Hand-over note: vacuum gauge for a coating plant builder

The customer builds small coating machines and needs a compact capacitance diaphragm vacuum gauge for the process chamber. They change gases during a run, so the reading must not depend on the gas. They want 5,000 a year.

What it has to do
- Read 0 to 10 mbar absolute in air, nitrogen, argon and oxygen, within 0.25% of reading after zeroing.
- Follow a pressure change within 50 ms.
- Survive venting to atmosphere several times a shift, for years.
- Put up with plasma and coating particles at the port. No plastic or rubber may meet the gas, apart from the port's own seal.
- Work at 10 to 60 °C, and stand 70 °C unpowered during bake-out.

What it fits
- A DN 16 ISO-KF port with a standard clamp. The clamp needs the first 12 mm above the seal face free of housing.
- Gauges stand in a row. Above the clamp each has a column 32 mm square, centred on the port, and 115 mm of height from the seal face, without the plug.
- Some ports sit on thin glass lines, so 120 g at most. Any attitude.
- Existing cables with RJ45 plugs: 24 V DC in, 0 to 10 V out, under 1 W.

Handling
- People lean on these things: 40 N sideways at the top. Allow 80 N for pushing the plug in and 40 N for a tug on the cable.
- The operator resets zero without opening the gauge. A stray fingertip must not do it, and a hard push must do no harm.

Money: factory cost below 130 euros.

Our maker is an instrument firm with its own machining, welding, furnaces, clean assembly and calibration. It buys regularly from moulders, foundries, sheet-metal and spring shops, technical ceramics and glass firms, platers, board assemblers and catalogue houses.

The designer's answer:

**Two micrometres of movement**

A diaphragm with vacuum behind it reads force per area, so the gas doesn't matter. At 10 mbar that is only 1,000 Pa, while venting puts a hundred times as much on the same disc. The cell has to be soft for one and safe for the other.

I first consider a steel diaphragm. The fixed electrode still needs an insulating plate, and steel grows about 9 ppm/K more than alumina. Over 50 K and a 7 mm radius that is 3 µm of mismatch at the rim, which a thin flat disc answers by bowing. So diaphragm and both plates are alumina, joined by glass solder of matching expansion.

With a free diameter of 14 mm and a thickness of 0.08 mm, the centre rises 3pr⁴(1−ν²)/(16Et³) = 2.2 µm at 10 mbar. I carry 2.4 µm, for a rim that yields a little. At 0.05 mm the rise would be four times as large, about 9 µm, and would use up nearly the whole gap. At 0.16 mm it would be an eighth.

The gap is a 12 µm recess in the reference plate, and about 10.4 µm of it stays clear after the films. A 4 mm electrode then has just under ε₀A/d = 10.7 pF and gains nearly 3 pF at full scale. I could let the printed glass set the gap, but it is 20 µm thick and flows in firing. Instead a bare land, 14 to 15 mm across, rests on the diaphragm, and the glass lies in a step outside it.

The recess floor is also the overload stop. The diaphragm reaches it at about 43 mbar (10.4/2.4 × 10). I estimate 142 MPa at its rim at 1.1 bar.

A getter pellet in a pocket of the reference plate keeps the vacuum. A spring holds it against the lid, so that heat on the lid also activates it.

**Gas in, particles out**

The cell stands on a tube with a 3.5 mm bore, 25 mm long. That passes roughly 0.2 l/s into 0.34 cm³, a time constant of about 2 ms. Below it sits a baffle with six 1.5 mm holes on a 7 mm circle. Their area is 10.6 mm² against the bore's 9.6 mm², so the baffle isn't the bottleneck. The holes start 2.75 mm from the axis and the bore ends at 1.75 mm, so no straight line runs from the process to the diaphragm.

Brazing alumina straight to 316L would leave about 26 µm of shrinkage difference at the edge of a 7.5 mm joint. The tube is therefore Kovar, with a collar 0.3 mm thick and a waist with a 0.35 mm wall, which give way to the ceramic. The tube is welded only at its lower end and has 0.15 mm of air round it in the neck.

**Keeping hands off the cell**

I add a quarter to the handling loads: 50 N sideways, 100 N of push, 50 N of pull. None of it may reach the cell. A 304L casing, 22 mm across, is welded to the flange's base disc and leaves 0.5 mm round the cell. The housing grips this casing and the 13 mm neck, both 0.04 mm tight a side. If the floor and the upper rib took the side load alone, the rib would see 50 × 81/22, about 185 N. The neck bends at 50 × 90/207 = 22 MPa, which is little for 316L, as it yields at 170 MPa or more.

For the housing I compare an aluminium tube with two mouldings. Aluminium would add about 20 g, nearly all that the mass limit leaves, and every gauge would need machining. The cost aim decides for PC-ABS: at 5,000 a year the moulds spread thinly. Four screws join the halves, and a 0.2 mm slit at the seam lets them draw up on steel.

**Plug, pin and board**

A socket on the side would put the plug outside the 32 mm column, so it faces up. It stands in a notch of the board, and the board stands on the casing's roof: plugging in loads no solder. At its narrowest, 12.6 × 1.6 mm, the board carries 5 MPa of compression.

The zero switch won't fit beside the socket, where 4.3 mm is left for a switch 4.5 mm wide. It goes lower on the board, and a plunger brings the push down to it. The plunger's tip lies 0.4 mm below the top, in a 2 mm hole, so it takes a pin. After 0.7 mm its shoe meets the end of a slot in the board, which takes any harder push. Acetal would slide well but softens too much when hot; polycarbonate keeps the stroke.

A few picofarads need screening. The casing surrounds the cell, and a nickel-silver can covers pins, leads and converter. A heated cell would drift less but would break the 1 W limit, so the board has to correct for temperature.

**Making and joining**

Flange, tube and casing are turned; the casing's solid end is milled to a lug for the board. The baffle is laser-cut. The plates and getter lid are dry-pressed, fired and lapped; the diaphragm is tape-cast. The two feedthrough pins are cut from Kovar wire, and the getter spring is coiled. The can is stamped, and the board is etched and routed. Shells and plunger are injection-moulded, with one slide for the top's openings. Socket, switch, getter, screws and washers are bought.

The cell's main seals are made at falling temperatures: braze at 800 °C, glass at 630 °C, then the lid's glass under vacuum. The cell then drops into the flange from above and is welded and leak-tested, before baffle and casing are welded on. The board follows, with its screws, leads and can. After calibration the plunger's shoe goes into its slot, the main shell comes from the front and lowers over the socket, and the rear cover locks it.

**Against the brief**

- Range and gases: met by calculation, 2.4 µm at 10 mbar in a clear gap of 10.4 µm. The 0.25% is to be tested.
- Response: about 2 ms in the gas path; the whole reading is to be tested.
- Venting: 142 MPa at the rim and about 22 MPa of peel in the glass are estimates. Life is to be tested.
- Particles and plasma: no line of sight; how fast the cell fouls is to be tested. Wetted materials: steel, Kovar, braze, alumina and glass, met.
- 10 to 60 °C and the 70 °C bake: to be tested, above all whether the plastic keeps its grip. I set 0 to 70 °C in use and 80 °C in bake-out as the limits.
- Port: standard sizes (30 mm rim, 17.2 mm recess, 15° taper), met. Clamp room: the housing starts at 14.5 mm, above the 12 mm to be kept free, met.
- Column: the housing is 28.4 × 27.4 mm and the flange 30 mm, inside 32 mm, met. Height: 100 mm, or 100.3 mm with the plunger dropped outward, of 115 mm, met.
- Mass: about 97 g of the 120 g allowed, met.
- Cable: the RJ45 plug fits, met; which pin carries what must be asked of the customer. The circuit isn't drawn yet, so supply and output are to be tested; power is an estimated 0.3 W.
- Side load: met in the steel, to be tested in the plastic. Plug push: met, 5 MPa of compression in the board and about 20 MPa of bending, as the socket's centre is 1.1 mm off the board's middle; FR4 bears over 200 MPa, and buckling would take some 400 N. Cable tug: the socket's four legs bend at an estimated 85 MPa, to be tested.
- Zeroing: a pin does it from outside, met. Upright, the plunger rests on the switch, which trips within 0.2 mm, so the 0.4 mm recess and the switch's 1.6 N must keep fingertips out. Upside down it stands 0.3 mm proud, but pressing it flush uses only 0.3 of its 0.7 mm idle travel. A bare fingertip and the hard push are to be tested; if the fingertip trips it, the tip must sit deeper.
- Attitude: the diaphragm's own weight is worth 0.03 mbar, so the gauge must be zeroed after mounting. Met on that condition.
- Cost: not costed; parts and labour must be priced against the 130 euros before release. Moulded shells, an unheated cell and catalogue parts serve it.

Weak spots that stay open: a fouled cell can't be cleaned, so the gauge is exchanged, and the customer must be asked how often that may happen. The can covers the board's screws and must be unsoldered to remove the board. The socket's leg pattern must be checked against the part we buy.

design.py (build123d, millimetres) builds the pieces and their assembly, and ends with product, the parts list, where each made piece names the folder of its shop programs. Its other words: bodies: what moves as one, the first standing still; joins: how the copies of a body hold; joints: a tree, each at 0 in the pose drawn; stops: copies that meet at the end of a range; followers: pushed along until they touch; order: each copy with the way it comes from, and how far; show: about six seconds of the product at work; stands: false if it is held, hung or bolted down; mounted: what a wall, door or bench holds; limbs: a latch, tab or flap that bends as part of its piece; yearly: how many are made in a year; spec: the ratings, loads, sizes and flows of such a product; harnesses: wires and cables with their ends, holds and runs, cut to length; fills: oil, gas, sand, potting or vacuum in a vessel, not drawn.

FILE: design.py
"""Capacitance diaphragm vacuum gauge, 10 mbar, with a clamp flange and an RJ45 socket."""
from math import radians, tan

from build123d import *


# Names that end in _Z are heights above the flange's seal face.
# Flange: DN 16 ISO-KF (ISO 2861)
KF_D, KF_RIM, KF_TAPER, RECESS_D, RECESS_H = 30, 3, 15, 17.2, 2.5
NECK_D, NECK_FILLET, EDGE = 13, 0.5, 0.3
NECK_Z = KF_RIM + (KF_D - NECK_D) / 2 * tan(radians(KF_TAPER))
DISC_Z, CASING_Z, SPIGOT_Z = 24.5, 26, 27  # base disc under the cell
INLET_D, SEAT_D, SEAT_L, NECK_BORE, TUBE_Z, FIT = 10, 5, 2, 5.8, 4.5, 0.05
BAFFLE_SEAT_D, BAFFLE_D, BAFFLE_T = 12, 11.88, 0.61
BAFFLE_HOLES, BAFFLE_HOLE_D, BAFFLE_CIRCLE = 6, 1.5, 7

# Alumina cell. Gold and oxide films leave 10.4 um of the gap; at 10 mbar the diaphragm rises 2.4 um, and the 4 mm
# electrode goes from 10.6 to 13.5 pF (17.8 with the gap 2 um short). Vented to 1.1 bar, its rim bends at 142 MPa.
TUBE_D, TUBE_BORE, COLLAR_D, COLLAR_T, NOSE_D, NOSE_H, RELIEF_L = 5.5, 3.5, 7.5, 0.3, 4.2, 1, 1.6
CELL_Z, CELL_D, FREE_D, LAND_D = 28.5, 19, 14, 15
PROCESS_T, CHAMBER_H, PORT_D = 2.5, 0.5, 4.5
GAP, GLASS_T, DIAPHRAGM_T, REFERENCE_T = 0.012, 0.02, 0.08, 5
DIAPHRAGM_Z = CELL_Z + PROCESS_T + GLASS_T
REFERENCE_Z = DIAPHRAGM_Z + DIAPHRAGM_T
LID_Z = REFERENCE_Z + REFERENCE_T
POCKET_Y, POCKET_D, PUMP_BORE, LID_D, LID_T = -5.5, 3.2, 0.8, 6, 0.8
GETTER_D, GETTER_H, SPRING_D, SPRING_WIRE, SPRING_FITTED, SPRING_FREE = 3, 1.5, 2.7, 0.25, 2, 2.5
PIN_X, PIN_D, PIN_L, PIN_HOLE, VIA_D, VIA_L = 1.5, 0.5, 9.5, 0.8, 0.4, 0.5
EXC_FOOT, CIN_FOOT = (PIN_X, 7.8, REFERENCE_Z + GLASS_T), (-PIN_X, 6.2, REFERENCE_Z + VIA_L)

# Sensor casing, with the lug that carries the board
CASING_D, CASING_BORE, CASING_H, CASING_DEPTH, LEAD_HOLE = 22, 20, 13, 11.5, 2
ROOF_Z = CASING_Z + CASING_H
LUG_W, LUG_T, LUG_H = 14, 4, 7
SCREW_D, SCREW_L, SCREW_X, SCREW_Z, SCREW_HOLE, WASHER_T = 2, 5, 4, ROOF_Z + 4, 2.2, 0.5

# Housing
SHELL_Z, TOP_Z, SHELL_R = 14.5, 100, 14.2
SHELL_H = TOP_Z - SHELL_Z
FRONT_Y, CHEEK_X, CORNER_X, CORNER_Y, CORNER_R = -13.2, 13.9, 13.1, -8, 1
NOTCH_R, TAB_W = 13.1, 21
BUTTON_X, BUTTON_Y, BUTTON_HOLE, BUTTON_D, DIMPLE_D = 9.8, 4.2, 2, 1.6, 0.8
WALL, INSIDE_R, DRAFT, PLAY, LIP_H = 1.8, 0.5, 0.6, 0.1, 1.2
GRIP, SLIT = 0.04, 0.2  # floors and cradles are tight on the steel, and the seam leaves the screws room to draw
RIB_T, RIB_INSET, REBATE_Y = 1, WALL - 0.4, LIP_H + 3 * PLAY
CRADLE_ZS, MID_RIB_Z, TOP_RIB_Z = (CASING_Z + 2, ROOF_Z - 2), 57, 80.5
KEY_RIB_Z, KEY_RIBS, KEY_RIB_PITCH = ROOF_Z + 2 * PLAY, 3, 2.8
BOSS_X, BOSS_ZS, BOSS_D, PILOT_D, PILOT_DEPTH, CLEAR_D = 8.8, (20, 65), 4.4, 1.7, 9.2, 2.4
WELL_Y, WELL_HS, WELL_D, HEAD_Y, COVER_SCREW_D, COVER_SCREW_L = 4.6, (8.6, 6.8), 4.6, 6.2, 2.2, 13

# Socket: RJ45 (IEC 60603-7). The steps of its mouth are (width, height above the contact side).
SOCKET_W, SOCKET_H, SOCKET_L, SOCKET_Y, SHIELD_T = 16.2, 15.4, 16, 0.5, 0.2
WINDOW_W, WINDOW_H = SOCKET_W + 0.4, SOCKET_H + 0.4
MOUTH_Y, MOUTH_DEPTH, MOUTH_STEPS = -2.4, 14, ((11.9, 6.9), (6.3, 8.4), (4.1, 10))
EARTH_TAB_Y, EARTH_TAB_PITCH = 1.1, 2.4
CONTACTS, CONTACT_PITCH, TAIL_L, LATCH_DEPTH = 8, 1.02, 2.5, 8
LEG_X, LEG_ZS, LEG_W, LEG_SLOT = 9.5, (87.5, 93.5), 2.5, (0.8, 3)

# Board, screen and zero button
BOARD_Z, BOARD_L, BOARD_W, BOARD_T, BOARD_Y, ROUTER_R = ROOF_Z, 57.5, 23.6, 1.6, 0.8, 0.5
FACE_Y = BOARD_Y + BOARD_T
BOARD_PLANE = Plane((0, BOARD_Y, BOARD_Z), x_dir=(-1, 0, 0), z_dir=(0, 1, 0))
LEAD_PAD_Z, LEAD_L = 48, 10
CAN_Z, CAN_L, CAN_W, CAN_H, CAN_T, CAN_BEND = ROOF_Z + 0.7, 18.5, 15, 7.1, 0.3, 0.3
CAN_TAB_ZS, CAN_TAB_W, CAN_TAB_L, CAN_TAB_HOLE = (49.5, 55.5), 0.9, 2.4, 1.3
SWITCH_X, SWITCH_Z, SWITCH_H, STEM_TIP, STROKE = 3, 72, 3.3, 2, 0.2
PLUNGER_Z, PLUNGER_LIFT, PLUNGER_DROP, PLUNGER_SUNK = 75.5, 0.7, 0.7, 0.4
BAR_X, BAR_Y, BAR_W, BAR_T, FINGER_W, FINGER_T = 9.7, 3.1, 2.4, 2.8, 2.8, 1.2
SHOE_L, TONGUE_W, HEEL_T = 4, 1, 1

UP = (Align.CENTER, Align.CENTER, Align.MIN)
DOWN = (Align.CENTER, Align.CENTER, Align.MAX)
BACKWARD = (Align.CENTER, Align.MIN)


def disc(d, h, bore=0):
    with BuildPart() as part:
        Cylinder(d / 2, h, align=UP)
        if bore:
            Hole(bore / 2)
    return part.part


def make_flange():
    spigot_r = (CASING_BORE - FIT) / 2
    with BuildPart() as flange:
        with BuildSketch(Plane.XZ) as profile:
            Polygon((RECESS_D / 2, 0), (KF_D / 2, 0), (KF_D / 2, KF_RIM), (NECK_D / 2, NECK_Z), (NECK_D / 2, DISC_Z),
                    (CASING_D / 2, DISC_Z), (CASING_D / 2, CASING_Z), (spigot_r, CASING_Z), (spigot_r, SPIGOT_Z),
                    (SEAT_D / 2, SPIGOT_Z), (SEAT_D / 2, RECESS_H), (RECESS_D / 2, RECESS_H), align=None)
            chamfer(profile.vertices().group_by(Axis.X)[-1], EDGE)
            chamfer(profile.vertices().group_by(Axis.Y)[-1].sort_by(Axis.X)[-1], EDGE)
            fillet(profile.vertices().sort_by_distance((NECK_D / 2, NECK_Z))[0], NECK_FILLET)
        revolve()
        with Locations((0, 0, TUBE_Z + SEAT_L)):
            Cylinder(NECK_BORE / 2, SPIGOT_Z, align=UP, mode=Mode.SUBTRACT)
        Cylinder(BAFFLE_SEAT_D / 2, RECESS_H + BAFFLE_T, align=UP, mode=Mode.SUBTRACT)
        Cylinder(INLET_D / 2, TUBE_Z, align=UP, mode=Mode.SUBTRACT)
    return flange.part


def make_baffle():
    """Its holes lie outside the tube's bore, so the diaphragm has no line of sight to the process."""
    with BuildPart() as baffle:
        Cylinder(BAFFLE_D / 2, BAFFLE_T, align=UP)
        with PolarLocations(BAFFLE_CIRCLE / 2, BAFFLE_HOLES):
            Hole(BAFFLE_HOLE_D / 2)
    return baffle.part


def make_port_tube():
    """Stands on its shoulder, welded flush with the inlet's floor, and is free above. The thin collar and the waist
    under it give way to the alumina that is brazed on. The origin is at SPIGOT_Z."""
    with BuildPart() as tube:
        with Locations((0, 0, TUBE_Z + SEAT_L - SPIGOT_Z)):
            Cylinder((SEAT_D - FIT) / 2, SEAT_L, align=DOWN)
            Cylinder(TUBE_D / 2, CELL_Z - COLLAR_T - RELIEF_L - TUBE_Z - SEAT_L, align=UP)
        with Locations((0, 0, CELL_Z - SPIGOT_Z)):
            Cylinder(NOSE_D / 2, COLLAR_T + RELIEF_L, align=DOWN)
            Cylinder(COLLAR_D / 2, COLLAR_T, align=DOWN)
            Cylinder(NOSE_D / 2, NOSE_H, align=UP)
        Hole(TUBE_BORE / 2)
    return tube.part


def make_process_plate():
    """Glass solder, GLASS_T thick, is printed on its rim."""
    with BuildPart() as plate:
        Cylinder(CELL_D / 2, PROCESS_T, align=UP)
        with Locations((0, 0, PROCESS_T)):
            CounterBoreHole(PORT_D / 2, LAND_D / 2, CHAMBER_H)
    return plate.part


def make_diaphragm():
    """The middle of its upper face is gilded as the moving electrode, with one track out to the first pin."""
    return disc(CELL_D, DIAPHRAGM_T)


def make_reference_plate():
    """Its bare land lies on the diaphragm and sets the gap, however the glass solder in the step outside it flows.
    The floor of the recess carries the fixed electrode, and stops the diaphragm when vented."""
    with BuildPart() as plate:
        Cylinder(LAND_D / 2, GLASS_T, align=UP)
        with Locations((0, 0, REFERENCE_T)):
            Cylinder(CELL_D / 2, REFERENCE_T - GLASS_T, align=DOWN)
            with Locations((0, POCKET_Y)):
                CounterBoreHole(PUMP_BORE / 2, POCKET_D / 2, GETTER_H + SPRING_FITTED)
            with Locations(CIN_FOOT[:2]):  # this pin stands on a shoulder; a filled via leads on to the electrode's track
                CounterBoreHole(VIA_D / 2, PIN_HOLE / 2, REFERENCE_T - VIA_L)
            with Locations(EXC_FOOT[:2]):
                Hole(PIN_HOLE / 2)
        Cylinder(FREE_D / 2, GAP, align=UP, mode=Mode.SUBTRACT)
    return plate.part


def make_feedthrough_pin():
    return disc(PIN_D, PIN_L)


def make_getter_spring():
    return disc(SPRING_D, SPRING_FITTED, SPRING_D - 2 * SPRING_WIRE)


def make_getter():
    return disc(GETTER_D, GETTER_H)


def make_getter_lid():
    return disc(LID_D, LID_T)


def make_sensor_casing():
    with BuildPart() as casing:
        Cylinder(CASING_D / 2, CASING_H, align=UP)
        Cylinder(CASING_BORE / 2, CASING_DEPTH, align=UP, mode=Mode.SUBTRACT)
        with Locations(EXC_FOOT[:2], CIN_FOOT[:2]):
            Hole(LEAD_HOLE / 2)
        with Locations((0, BOARD_Y - LUG_T / 2, CASING_H)):
            Box(LUG_W, LUG_T, LUG_H, align=UP)
        with Locations(Plane.XZ), Locations((0, SCREW_Z - CASING_Z)), GridLocations(2 * SCREW_X, 0, 2, 1):
            Hole(SCREW_D / 2)
    return casing.part


def make_screw():
    with BuildPart() as screw:
        Cylinder(2, 1.6, align=UP)
        fillet(screw.edges().sort_by(Axis.Z)[-1], 0.8)
        Cylinder(SCREW_D / 2, SCREW_L, align=DOWN)
    return screw.part


def make_wave_washer():
    return disc(5, WASHER_T, SCREW_HOLE)


def make_cover_screw():
    point = 1.8
    with BuildPart() as screw:
        Cylinder(2.1, 1.8, align=UP)
        fillet(screw.edges().sort_by(Axis.Z)[-1], 0.8)
        Cylinder(COVER_SCREW_D / 2, COVER_SCREW_L - point, align=DOWN)
        with Locations((0, 0, -COVER_SCREW_L)):
            Cone(0.2, COVER_SCREW_D / 2, point, align=UP)
    return screw.part


def make_board():
    """Stands on the casing's roof, and the socket stands on the floor of its notch: the plug's push passes no solder.
    The outline is drawn at the product's heights, as seen from behind."""
    notch_w, seat_z = SOCKET_W + 4 * PLAY, TOP_Z - SOCKET_L
    with BuildPart() as board:
        with BuildSketch(Plane((0, -BOARD_Z, 0))) as outline:
            with Locations((0, BOARD_Z)):
                Rectangle(BOARD_W, BOARD_L, align=BACKWARD)
            with Locations((0, BOSS_ZS[1])), GridLocations(BOARD_W, 0, 2, 1):
                Rectangle(BOARD_W - 2 * BOSS_X + BOSS_D + 0.6, BOSS_D + 1, mode=Mode.SUBTRACT)
            with Locations((-BOARD_W / 2, PLUNGER_Z)):  # the plunger's shoe goes in here, and down into its slot
                Rectangle(BOARD_W - 2 * BAR_X + BAR_W + 0.6, SHOE_L + 0.6, align=BACKWARD, mode=Mode.SUBTRACT)
            fillet(outline.vertices(), ROUTER_R)
            with Locations((-BAR_X, PLUNGER_Z)):
                SlotOverall(2 * (SHOE_L + PLUNGER_DROP), TONGUE_W + 2 * PLAY, rotation=90, mode=Mode.SUBTRACT)
            with Locations((0, seat_z)):
                Rectangle(notch_w, SOCKET_L, align=BACKWARD, mode=Mode.SUBTRACT)
                with GridLocations(notch_w - 2 * ROUTER_R, 0, 2, 1):
                    Circle(ROUTER_R, mode=Mode.SUBTRACT)
            with Locations([(0, z) for z in LEG_ZS]), GridLocations(2 * LEG_X, 0, 2, 1):
                SlotOverall(*LEG_SLOT[::-1], rotation=90, mode=Mode.SUBTRACT)
            with Locations([(0, z) for z in CAN_TAB_ZS]), GridLocations(CAN_W - CAN_T, 0, 2, 1):
                Circle(CAN_TAB_HOLE / 2, mode=Mode.SUBTRACT)
            with Locations((0, SCREW_Z)), GridLocations(2 * SCREW_X, 0, 2, 1):
                Circle(SCREW_HOLE / 2, mode=Mode.SUBTRACT)
        extrude(amount=BOARD_T)
    return board.part


def make_screen_can():
    """Covers the pins, the leads and the capacitance converter; the casing's roof faces its open end."""
    bend = CAN_BEND + CAN_T
    with BuildPart() as can:
        for inset, mode in ((0, Mode.ADD), (CAN_T, Mode.SUBTRACT)):
            with BuildPart(mode=mode) as box:
                with Locations((0, 0, inset)):
                    Box(CAN_W - 2 * inset, CAN_L - inset, CAN_H, align=(*BACKWARD, Align.MIN))
                fillet(box.edges().group_by(Axis.Z)[0].sort_by(Axis.Y)[1:], bend - inset)
        with Locations((0, CAN_L)), GridLocations(CAN_W, 0, 2, 1):
            Box(2 * bend, 2 * bend, CAN_H, align=UP, mode=Mode.SUBTRACT)
        with Locations([(0, z - CAN_Z, CAN_H) for z in CAN_TAB_ZS]), GridLocations(CAN_W - CAN_T, 0, 2, 1):
            Box(CAN_T, CAN_TAB_W, CAN_TAB_L, align=UP)
    return can.part


def mouth(margin=0):
    with BuildSketch() as opening:
        with Locations((0, MOUTH_Y - margin)):
            for width, height in MOUTH_STEPS:
                Rectangle(width + 2 * margin, height + 2 * margin, align=BACKWARD)
    return opening.sketch


def make_socket_contact():
    with BuildPart() as contact:
        with BuildSketch(Plane.YZ):
            path = [(MOUTH_Y, -4), (MOUTH_Y + 2.5, 1 - MOUTH_DEPTH), (MOUTH_Y + 2.5, -MOUTH_DEPTH),
                    (FACE_Y, -SOCKET_L), (FACE_Y, -SOCKET_L - TAIL_L)]
            Polygon(*[(y + 0.35, z) for y, z in path[::-1]], *path, align=None)
        extrude(amount=0.2, both=True)
    return contact.part


def make_socket_body():
    with BuildPart() as body:
        with Locations((0, SOCKET_Y, -SHIELD_T)):
            Box(SOCKET_W - 2 * SHIELD_T, SOCKET_H - 2 * SHIELD_T, SOCKET_L - SHIELD_T, align=DOWN)
        extrude(mouth(), -MOUTH_DEPTH, mode=Mode.SUBTRACT)
        with BuildSketch(Plane.XY.offset(-LATCH_DEPTH)), Locations((0, MOUTH_Y)):  # shoulders for the plug's latch
            Rectangle(MOUTH_STEPS[1][0], MOUTH_STEPS[2][1], align=BACKWARD)
        extrude(amount=LATCH_DEPTH - MOUTH_DEPTH, mode=Mode.SUBTRACT)
        contact = make_socket_contact()
        with GridLocations(CONTACT_PITCH, 0, CONTACTS, 1):
            add(contact, mode=Mode.SUBTRACT)
    return body.part


def make_socket_shield():
    with BuildPart() as shield:
        with Locations([(0, FACE_Y + SHIELD_T / 2, z - TOP_Z) for z in LEG_ZS]):
            Box(2 * LEG_X + SHIELD_T, SHIELD_T, LEG_W)
            with Locations((-LEG_X, -1.2), (LEG_X, -1.2)):
                Box(SHIELD_T, 2.4, LEG_W)
        with Locations((0, SOCKET_Y)):
            Box(SOCKET_W, SOCKET_H, SOCKET_L, align=DOWN)
            with Locations((0, 0, -SHIELD_T)):
                Box(SOCKET_W - 2 * SHIELD_T, SOCKET_H - 2 * SHIELD_T, SOCKET_L, align=DOWN, mode=Mode.SUBTRACT)
        with BuildSketch():
            add(mouth(0.25))
            with Locations((0, EARTH_TAB_Y)), GridLocations(0, EARTH_TAB_PITCH, 1, 2):  # reliefs beside the earthing tabs
                Rectangle(13.8, 0.6)
        extrude(amount=-SHIELD_T, mode=Mode.SUBTRACT)
    return shield.part


def make_switch_stem():
    with BuildPart() as stem:
        with Locations((0, 0, STEM_TIP)):
            Box(2, 1.2, 2, align=DOWN)
    return stem.part


def make_switch():
    with BuildPart() as switch:
        Box(4.5, SWITCH_H, 2.6)
        with Locations((0, 0, -STROKE)):
            Box(2.1, 1.3, 2, align=UP, mode=Mode.SUBTRACT)
    return switch.part


def make_zero_plunger():
    """Pushed with a pin. Its shoe runs captive in the board's slot, whose end takes a hard push: bar and finger
    flex, and give the switch only about 4 N. The origin is on the gauge's axis at PLUNGER_Z."""
    heel_y = BOARD_Y - PLAY - HEEL_T
    with BuildSketch() as bar:
        with Locations((BAR_X, BAR_Y)):
            Rectangle(BAR_W, BAR_T, align=BACKWARD)
        Circle(SHELL_R - WALL - 4 * PLAY, mode=Mode.INTERSECT)
    with BuildPart() as plunger:
        extrude(bar.sketch, TOP_Z - WALL - PLUNGER_LIFT - PLUNGER_Z, taper=DRAFT)
        with BuildSketch():
            for y, depth in ((heel_y, HEEL_T), (FACE_Y + PLAY, BAR_W)):
                with Locations((BAR_X, y)):
                    Rectangle(BAR_W, depth, align=BACKWARD)
        extrude(amount=-SHOE_L, taper=DRAFT)
        with BuildSketch(Plane.XZ.offset(-BOARD_Y - BOARD_T / 2)) as tongue:
            with Locations((BAR_X, -SHOE_L / 2)):
                Trapezoid(TONGUE_W, SHOE_L, 90 + DRAFT)
            fillet(tongue.vertices().group_by(Axis.Y)[0], 0.4)
        extrude(amount=BOARD_T, both=True)
        with BuildSketch(), Locations((BAR_X, BAR_Y)):
            Rectangle(BAR_X - SWITCH_X + FINGER_T / 2, FINGER_W, align=(Align.MAX, Align.MIN))
        extrude(amount=-FINGER_T)
        with Locations((SWITCH_X, BAR_Y + FINGER_W / 2)):
            Box(FINGER_T, FINGER_W, PLUNGER_Z - SWITCH_Z - STEM_TIP, align=DOWN)
        with Locations((BUTTON_X, BUTTON_Y, TOP_Z - PLUNGER_SUNK - PLUNGER_Z)):
            Cylinder(BUTTON_D / 2, WALL + PLUNGER_LIFT, align=DOWN)
            fillet(plunger.edges().sort_by(Axis.Z)[-1], EDGE)
            Cone(0.1, DIMPLE_D / 2, EDGE, align=DOWN, mode=Mode.SUBTRACT)
    return plunger.part


def section(inset=0, y=0, keep=Keep.TOP):
    """The housing's section, in front of y (TOP) or behind it (BOTTOM)."""
    with BuildSketch() as outline:
        with BuildLine():
            ThreePointArc((SHELL_R, 0), (0, SHELL_R), (-SHELL_R, 0))
            ThreePointArc((-SHELL_R, 0), (-CHEEK_X, CORNER_Y / 2), (-CORNER_X, CORNER_Y))
            ThreePointArc((-CORNER_X, CORNER_Y), (0, FRONT_Y), (CORNER_X, CORNER_Y))
            ThreePointArc((CORNER_X, CORNER_Y), (CHEEK_X, CORNER_Y / 2), (SHELL_R, 0))
        make_face()
        if inset:
            offset(amount=-inset, kind=Kind.INTERSECTION)
        fillet(outline.vertices().group_by(Axis.Y)[0], CORNER_R)
        split(bisect_by=Plane.XZ.offset(-y), keep=keep)
    return outline.sketch


def drafted(sketch, z, height, way):
    """A prism of the housing from z upward, whose level faces close in toward y = way."""
    low, high, far = z - SHELL_Z, z - SHELL_Z + height, SHELL_R + 1
    lean = way * far * tan(radians(DRAFT))
    with BuildPart() as prism:
        with BuildSketch(Plane.XY.offset(low - 1)):
            add(sketch)
        extrude(amount=height + 2)
        with BuildSketch(Plane.YZ):
            Polygon((-far, low - lean), (far, low + lean), (far, high - lean), (-far, high + lean), align=None)
        extrude(amount=far, both=True, mode=Mode.INTERSECT)
    return prism.part


def cradle(y, keep):
    """A rib that grips the casing: with the floor on the neck, it passes side loads to the steel."""
    with BuildSketch() as rib:
        add(section(RIB_INSET, y, keep))
        Circle(CASING_D / 2 - GRIP, mode=Mode.SUBTRACT)
    return rib.sketch


def at_cover_screws(y, way=1):
    """Places on the cover screws' axes, in the shells' frame, that point toward y = way."""
    return [Location((x, y, z - SHELL_Z), (-90 * way, 0, 0)) for z in BOSS_ZS for x in (-BOSS_X, BOSS_X)]


def screw_cones(y, d, length, way=1):
    """Drafted bosses or holes round the cover screws, d across at y and wider toward y = way."""
    with BuildPart() as cones, Locations(at_cover_screws(y, way)):
        Cone(d / 2, d / 2 + length * tan(radians(DRAFT)), length, align=UP)
    return cones.part


def bosses(y, web_y, way):
    """Round bosses from y to the wall toward y = way. They stand off the side walls, tied to them by webs."""
    keep = Keep.BOTTOM if way > 0 else Keep.TOP
    with BuildSketch() as webs:
        add(section(RIB_INSET, web_y, keep))
        Rectangle(2 * BOSS_X, 2 * SHELL_R, mode=Mode.SUBTRACT)
    with BuildPart() as posts:
        add(screw_cones(y, BOSS_D, SHELL_R, way))
        extrude(section(RIB_INSET, y, keep), SHELL_H, dir=(0, 0, 1), mode=Mode.INTERSECT)
        for z in BOSS_ZS:
            add(drafted(webs.sketch, z - RIB_T / 2, RIB_T, -way))
    return posts.part


def top_openings():
    with BuildSketch(Plane.XY.offset(SHELL_H)) as openings:
        with Locations((0, SOCKET_Y)):
            Rectangle(WINDOW_W, WINDOW_H)
        with Locations((BUTTON_X, BUTTON_Y)):
            Circle(BUTTON_HOLE / 2)
    return openings.sketch


def main_shell_body():
    """The main shell's outside, with the whole outline of its notched top."""
    with BuildSketch() as top:
        Circle(SHELL_R)
        Rectangle(TAB_W, 2 * SHELL_R, mode=Mode.INTERSECT)
        Circle(NOTCH_R)
        split(bisect_by=Plane.XZ, keep=Keep.BOTTOM)
        add(section())
    with BuildPart() as body:
        add(drafted(top.sketch, SHELL_Z, SHELL_H + 1, -1))
        split(bisect_by=Plane.XY.offset(SHELL_H), keep=Keep.BOTTOM)
        fillet([e for e in body.edges().group_by(Axis.Z)[-1] if e.center().Y < -1], EDGE)
    return body.part


def main_shell_room():
    with BuildSketch() as plan:
        add(section(WALL))
        Rectangle(plan.sketch.bounding_box().size.X, LIP_H, align=BACKWARD)
        with Locations((0, LIP_H)):
            Rectangle(2 * SHELL_R, SHELL_R, align=BACKWARD)
    with BuildPart() as room:
        add(drafted(plan.sketch, SHELL_Z + WALL, SHELL_H - 2 * WALL, -1))
        fillet([e for e in room.edges().filter_by(Axis.Z, reverse=True) if e.center().Y < LIP_H - PLAY], INSIDE_R)
    return room.part


def make_main_shell():
    rib = section(RIB_INSET, BOARD_Y - PLAY)
    with BuildSketch() as key_rib:  # its notch takes the casing's lug, so the housing cannot turn
        add(rib)
        with Locations((0, BOARD_Y - LUG_T - PLAY)):
            Trapezoid(LUG_W + 2 * PLAY, LUG_T + PLAY, 90 + DRAFT, align=BACKWARD, mode=Mode.SUBTRACT)
    with BuildPart() as shell:
        add(main_shell_body())
        add(main_shell_room(), mode=Mode.SUBTRACT)
        with BuildSketch(Plane.XY.offset(-1)):  # the floor ends at the seam, and grips the neck
            Rectangle(2 * SHELL_R, SHELL_R + 1, align=BACKWARD)
            Circle(NECK_D / 2 - GRIP)
        extrude(amount=WALL + 2, mode=Mode.SUBTRACT)
        extrude(top_openings(), -2 * WALL, mode=Mode.SUBTRACT)
        for z in CRADLE_ZS:
            add(drafted(cradle(0, Keep.TOP), z, RIB_T, 1))
        for n in range(KEY_RIBS):
            add(drafted(key_rib.sketch, KEY_RIB_Z + n * KEY_RIB_PITCH, RIB_T, 1))
        for z in (MID_RIB_Z, TOP_RIB_Z):
            add(drafted(rib, z, RIB_T, 1))
        add(bosses(0, 0, -1))
        add(screw_cones(-PILOT_DEPTH, PILOT_D, PILOT_DEPTH), mode=Mode.SUBTRACT)
    return shell.part


def rear_cover_body():
    """The cover's outside, with a well for each screw head."""
    with BuildPart() as body:
        add(drafted(section(0, SLIT, Keep.BOTTOM), SHELL_Z, SHELL_H, 1))
        add(screw_cones(HEAD_Y, WELL_D, SHELL_R), mode=Mode.SUBTRACT)
    return body.part


def make_rear_cover():
    """Its screws lie below and above the casing, and clamp both shells on the neck and on the casing's two ends."""
    with BuildSketch() as bore:
        Circle(SHELL_R - WALL)
    with BuildSketch() as top_seat:  # leaves two ears, which rise into the top's notches
        Circle(NOTCH_R + PLAY)
        Rectangle(TAB_W + 2 * PLAY, SHELL_R + 1, align=BACKWARD)
    with BuildSketch() as wells:  # the lower two reach under the base disc, and lock the housing down
        add(section(RIB_INSET, WELL_Y, Keep.BOTTOM))
        Trapezoid(2 * (BOSS_X - RIB_T) - WELL_D, SHELL_R, 90 - DRAFT, align=BACKWARD, mode=Mode.SUBTRACT)
    with BuildPart() as room:
        add(drafted(bore.sketch.rotate(Axis.Z, -90), SHELL_Z + WALL, SHELL_H, 1))
        fillet(room.faces().sort_by(Axis.Z)[0].edges(), INSIDE_R)
    with BuildPart() as cover:
        add(rear_cover_body())
        Hole(NECK_D / 2 - GRIP)
        add(room.part, mode=Mode.SUBTRACT)
        add(drafted(top_seat.sketch, TOP_Z - WALL - PLAY, 2 * WALL, 1), mode=Mode.SUBTRACT)
        with BuildSketch(Plane.XY.offset(WALL + INSIDE_R + 2 * PLAY)):  # rebate for the main shell's lip
            Circle(NOTCH_R + PLAY)
            Rectangle(2 * SHELL_R, 2 * REBATE_Y, mode=Mode.INTERSECT)
        extrude(amount=SHELL_H, mode=Mode.SUBTRACT)
        for z in CRADLE_ZS:
            add(drafted(cradle(REBATE_Y, Keep.BOTTOM), z, RIB_T, -1))
        add(bosses(SLIT, REBATE_Y, 1))
        for z, height in zip(BOSS_ZS, WELL_HS):
            add(drafted(wells.sketch, z - height / 2, height, -1))
        add(screw_cones(HEAD_Y, WELL_D, SHELL_R), mode=Mode.SUBTRACT)
        add(screw_cones(HEAD_Y, CLEAR_D, HEAD_Y, -1), mode=Mode.SUBTRACT)
    return cover.part


if __name__ == "__main__":
    pin, screw, contact = make_feedthrough_pin(), make_screw(), make_socket_contact()
    washer, cover_screw = make_wave_washer(), make_cover_screw()
    at_shell, at_top = Location((0, 0, SHELL_Z)), Location((0, 0, TOP_Z))
    at_switch = Location((SWITCH_X, FACE_Y + SWITCH_H / 2, SWITCH_Z))
    assembly = Compound(children=[
        Location((0, 0, 0)) * make_flange(),  # Flange-1
        Location((0, 0, RECESS_H)) * make_baffle(),  # Baffle-1
        Location((0, 0, SPIGOT_Z)) * make_port_tube(),  # Port tube-1
        Location((0, 0, CELL_Z)) * make_process_plate(),  # Process plate-1
        Location((0, 0, DIAPHRAGM_Z)) * make_diaphragm(),  # Diaphragm-1
        Location((0, 0, REFERENCE_Z)) * make_reference_plate(),  # Reference plate-1
        Location(EXC_FOOT) * pin,  # Feedthrough pin-1
        Location(CIN_FOOT) * pin,  # Feedthrough pin-2
        Location((0, POCKET_Y, LID_Z - GETTER_H - SPRING_FITTED)) * make_getter_spring(),  # Getter spring-1
        Location((0, POCKET_Y, LID_Z - GETTER_H)) * make_getter(),  # Getter-1
        Location((0, POCKET_Y, LID_Z)) * make_getter_lid(),  # Getter lid-1
        Location((0, 0, CASING_Z)) * make_sensor_casing(),  # Sensor casing-1
        Location(BOARD_PLANE) * make_board(),  # Board-1
        *[Location((x, FACE_Y, SCREW_Z), (-90, 0, 0)) * washer for x in (-SCREW_X, SCREW_X)],  # Wave washer
        *[Location((x, FACE_Y + WASHER_T, SCREW_Z), (-90, 0, 0)) * screw for x in (-SCREW_X, SCREW_X)],  # Screw
        at_top * make_socket_shield(),  # Socket shield-1
        at_top * make_socket_body(),  # Socket body-1
        *[at_top * place * contact for place in GridLocations(CONTACT_PITCH, 0, CONTACTS, 1)],  # Socket contact
        at_switch * make_switch(),  # Switch-1
        at_switch * make_switch_stem(),  # Switch stem-1
        Location((0, FACE_Y + CAN_H, CAN_Z), (90, 0, 0)) * make_screen_can(),  # Screen can-1
        Location((0, 0, PLUNGER_Z)) * make_zero_plunger(),  # Zero plunger-1
        at_shell * make_main_shell(),  # Main shell-1
        at_shell * make_rear_cover(),  # Rear cover-1
        *[at_shell * place * cover_screw for place in at_cover_screws(HEAD_Y)],  # Cover screw
    ])

ALUMINA = {"material": "ceramic Al2O3", "finish": "white ceramic"}
SOCKET = "RJ45 socket 8P8C, shielded, mid-mount, 1.5 A"
SWITCH = "side-push tact switch 4.5 x 3.4, 1.6 N, 12 V 50 mA"
CONTACT_COPIES = [f"Socket contact-{n + 1}" for n in range(CONTACTS)]
CELL_STACK = ["Port tube-1", "Process plate-1", "Diaphragm-1", "Reference plate-1"]
PINS = ["Feedthrough pin-1", "Feedthrough pin-2"]  # to the diaphragm's electrode, and to the fixed one
ABOVE, BELOW, BEHIND = ({"from": way, "travel": 30} for way in ([0, 0, 1], [0, 0, -1], [0, 1, 0]))


def lead(net, pin, foot, pad, colour):
    return {"name": f"{net} lead", "after": "Screw-2",
            "ends": {"cell": {"on": pin, "by": "solder", "at": [*foot[:2], foot[2] + PIN_L], "out": [0, 0, 1]},
                     "pad": {"board": "Board-1", "ref": pad, "out": [0, 1, 0]}},
            "runs": [["cell", LEAD_L, "pad"]],
            "wires": [[net, "cell.1", "pad.1", f"AWG30 PTFE {colour}", 0.001]]}


product = {
    "name": "Capacitance diaphragm vacuum gauge",
    "yearly": 5000,
    "pieces": {
        "Flange": {"folder": "flange", "material": "stainless steel 316L", "finish": "polished stainless steel"},
        "Baffle": {"folder": "baffle", "material": "stainless steel 316L", "finish": "stainless steel"},
        "Port tube": {"folder": "port_tube", "material": "nickel alloy Kovar", "finish": "steel"},
        "Process plate": {"folder": "process_plate", **ALUMINA},
        "Diaphragm": {"folder": "diaphragm", **ALUMINA},
        "Reference plate": {"folder": "reference_plate", **ALUMINA},
        "Feedthrough pin": {"folder": "feedthrough_pin", "material": "nickel alloy Kovar", "finish": "gold"},
        "Getter spring": {"folder": "getter_spring", "material": "stainless steel 304", "finish": "stainless steel"},
        "Getter": {"bought": "non-evaporable getter pellet 3 x 1.5", "material": "zirconium alloy", "finish": "steel", "grams": 0.05},
        "Getter lid": {"folder": "getter_lid", **ALUMINA},
        "Sensor casing": {"folder": "sensor_casing", "material": "stainless steel 304L", "finish": "stainless steel"},
        "Board": {"folder": "board", "material": "FR4", "finish": "green"},
        "Screen can": {"folder": "screen_can", "material": "nickel silver", "finish": "nickel"},
        "Screw": {"bought": "ISO7045 M2x5", "finish": "stainless steel"},
        "Wave washer": {"bought": "DIN137 M2", "finish": "stainless steel"},
        "Cover screw": {"bought": "TAPPING 2.2x13", "finish": "stainless steel"},
        "Socket shield": {"bought": SOCKET, "material": "brass C260", "finish": "nickel", "grams": 2},
        "Socket body": {"bought": SOCKET, "material": "PBT-GF30", "finish": "black plastic", "grams": 3},
        "Socket contact": {"bought": SOCKET, "material": "phosphor bronze", "finish": "gold", "grams": 0.02},
        "Switch": {"bought": SWITCH, "finish": "stainless steel", "grams": 0.1},
        "Switch stem": {"bought": SWITCH, "finish": "black plastic", "grams": 0.01},
        "Zero plunger": {"folder": "zero_plunger", "material": "PC", "finish": "#2c3354 plastic"},  # stays stiff when the gauge is hot
        "Main shell": {"folder": "main_shell", "material": "PC-ABS", "finish": "#2c3354 plastic"},
        "Rear cover": {"folder": "rear_cover", "material": "PC-ABS", "finish": "#e8e8e6 plastic"},
    },
    "bodies": {"gauge": [], "plunger": ["Zero plunger-1"], "stem": ["Switch stem-1"]},
    "joins": [
        ["Port tube-1", "Process plate-1", "braze"],  # ductile silver-copper eutectic at 800 C, on the metallised ring
        *[["Diaphragm-1", plate, "glue"] for plate in ("Process plate-1", "Reference plate-1")],  # printed glass solder, fused at 630 C
        ["Getter lid-1", "Reference plate-1", "glue"],  # a lower-melting glass solder, fused under vacuum
        *[[copy, "Reference plate-1", "glue"] for copy in PINS],  # fired silver-glass frit, which seals and conducts
        [PINS[0], "Diaphragm-1", "glue"],  # the same frit, fused to the gold track through a window in the printed glass
        *[[copy, "Flange-1", "weld"] for copy in ("Port tube-1", "Baffle-1", "Sensor casing-1")],  # laser welds: all round on tube and casing, tacks on the baffle
        *[[copy, "Board-1", "solder"] for copy in ("Socket shield-1", "Switch-1", "Screen can-1", *CONTACT_COPIES)],
        *[[shell, steel, "clamp"] for shell in ("Main shell-1", "Rear cover-1") for steel in ("Flange-1", "Sensor casing-1")],
    ],
    "joints": [
        {"name": "zero", "type": "slide", "on": "gauge", "moves": "plunger", "at": [BUTTON_X, BUTTON_Y, TOP_Z],
         "axis": [0, 0, -1], "range": [-PLUNGER_LIFT, PLUNGER_DROP]},
        {"name": "switch", "type": "slide", "on": "gauge", "moves": "stem", "at": [SWITCH_X, FACE_Y + SWITCH_H / 2, SWITCH_Z],
         "axis": [0, 0, -1], "range": [0, STROKE]},
    ],
    "limbs": [{"name": "finger", "of": "Zero plunger-1", "box": [[0, BAR_Y - 1, -2], [BAR_X - BAR_W / 2 - PLAY, BAR_Y + FINGER_W + 1, 1]],
               "at": [BAR_X - BAR_W / 2, BAR_Y, PLUNGER_Z - FINGER_T / 2], "axis": [0, 1, 0], "range": [0, 6]}],
    "followers": [{"joint": "switch", "between": ["Switch stem-1", "finger"], "toward": -1},
                  {"joint": "finger", "between": ["finger", "Switch stem-1"], "toward": -1}],
    "stops": [{"joint": "zero", "at": -PLUNGER_LIFT, "between": ["Zero plunger-1", "Main shell-1"]},
              {"joint": "zero", "at": PLUNGER_DROP, "between": ["Zero plunger-1", "Board-1"]},
              {"joint": "switch", "at": STROKE, "between": ["Switch stem-1", "Switch-1"]}],
    "fills": [{"in": "Reference plate-1", "of": "vacuum"}],  # the electrode gap and the getter pocket
    "harnesses": [lead("EXC", PINS[0], EXC_FOOT, "J2", "red"), lead("CIN", PINS[1], CIN_FOOT, "J3", "white")],
    "order": [
        {"group": "port", "steps": [{"put": [copy], **ABOVE} for copy in CELL_STACK[:2]]},
        {"group": "cell", "steps": [{"put": [copy], **ABOVE}
                                    for copy in ("@port", *CELL_STACK[2:], *PINS, "Getter spring-1", "Getter-1", "Getter lid-1")]},
        {"put": ["Flange-1"]},
        {"put": ["@cell"], **ABOVE},
        {"put": ["Baffle-1"], **BELOW},
        {"put": ["Sensor casing-1"], **ABOVE},
        {"group": "electronics", "steps": [
            {"put": ["Board-1"]},
            {"put": ["Switch-1", "Switch stem-1"], **BEHIND},
            {"put": ["Socket shield-1", "Socket body-1", *CONTACT_COPIES], **BEHIND}]},
        {"put": ["@electronics"], "path": [[0, 0, 3], [0, 30, 0]]},
        {"put": ["Wave washer-1", "Wave washer-2"], **BEHIND},
        {"put": ["Screw-1", "Screw-2"], **BEHIND},
        {"put": ["Screen can-1"], **BEHIND},
        {"put": ["Zero plunger-1"], "path": [[0, 0, SHOE_L + 0.3], [0, 30, 0]]},
        {"put": ["Main shell-1"], "path": [[0, 0, WALL + PLAY], [0, -30, 0]]},
        {"put": ["Rear cover-1"], **BEHIND},
        {"put": ["Cover screw-1", "Cover screw-2", "Cover screw-3", "Cover screw-4"], **BEHIND},
    ],
    "show": [{"move": {"zero": to}, "seconds": 1.2} for to in (PLUNGER_DROP, 0, -PLUNGER_LIFT, PLUNGER_DROP, 0)],
    "stands": False,
    "mounted": ["Flange-1"],
    "spec": {
        "size": [KF_D, KF_D, TOP_Z], "grams": 97, "volts": 24, "watts": 0.3, "range_c": [0, 70], "bake_c": 80,
        "mates": [["Flange-1", "KF16 flange", [0, 0, 0], [0, 0, -1]], ["Socket body-1", "RJ45"]],
        "vacuum": ["Flange-1", *CELL_STACK, *PINS, "Getter lid-1"], "mbar": 0.001,
        "wetted": ["Flange-1", "Baffle-1", *CELL_STACK[:3]], "meets": ["air", "N2", "Ar", "O2"],
        # a dead end at 1.1 bar absolute at most; the bore is one of the baffle's six holes
        "flows": [{"of": "gas", "bar": 1.1, "in": [0, 0, 1], "out": [0, 0, CELL_Z + PROCESS_T - 1], "bore": BAFFLE_HOLE_D}],
        # the finger pushes through a pin, as the plunger is sunk against accidental zeroing
        "work": [{"drive": "zero", "by": "finger", "out": "switch", "travel": STROKE, "newtons": 1.6}],
        "loads": [{"on": "Socket body-1", "newtons": 100, "way": [0, 0, -1]},
                  {"on": "Socket body-1", "newtons": 50, "way": [0, 0, 1]},
                  {"on": "Main shell-1", "newtons": 50, "way": [1, 0, 0], "at": [-CHEEK_X, CORNER_Y / 2, TOP_Z - 2 * WALL]},
                  {"on": "Main shell-1", "newtons": 50, "way": [0, 1, 0], "at": [0, FRONT_Y, TOP_Z - 2 * WALL]},
                  {"on": "Rear cover-1", "newtons": 50, "way": [0, -1, 0], "at": [0, SHELL_R, TOP_Z - 2 * WALL]}],
    },
}
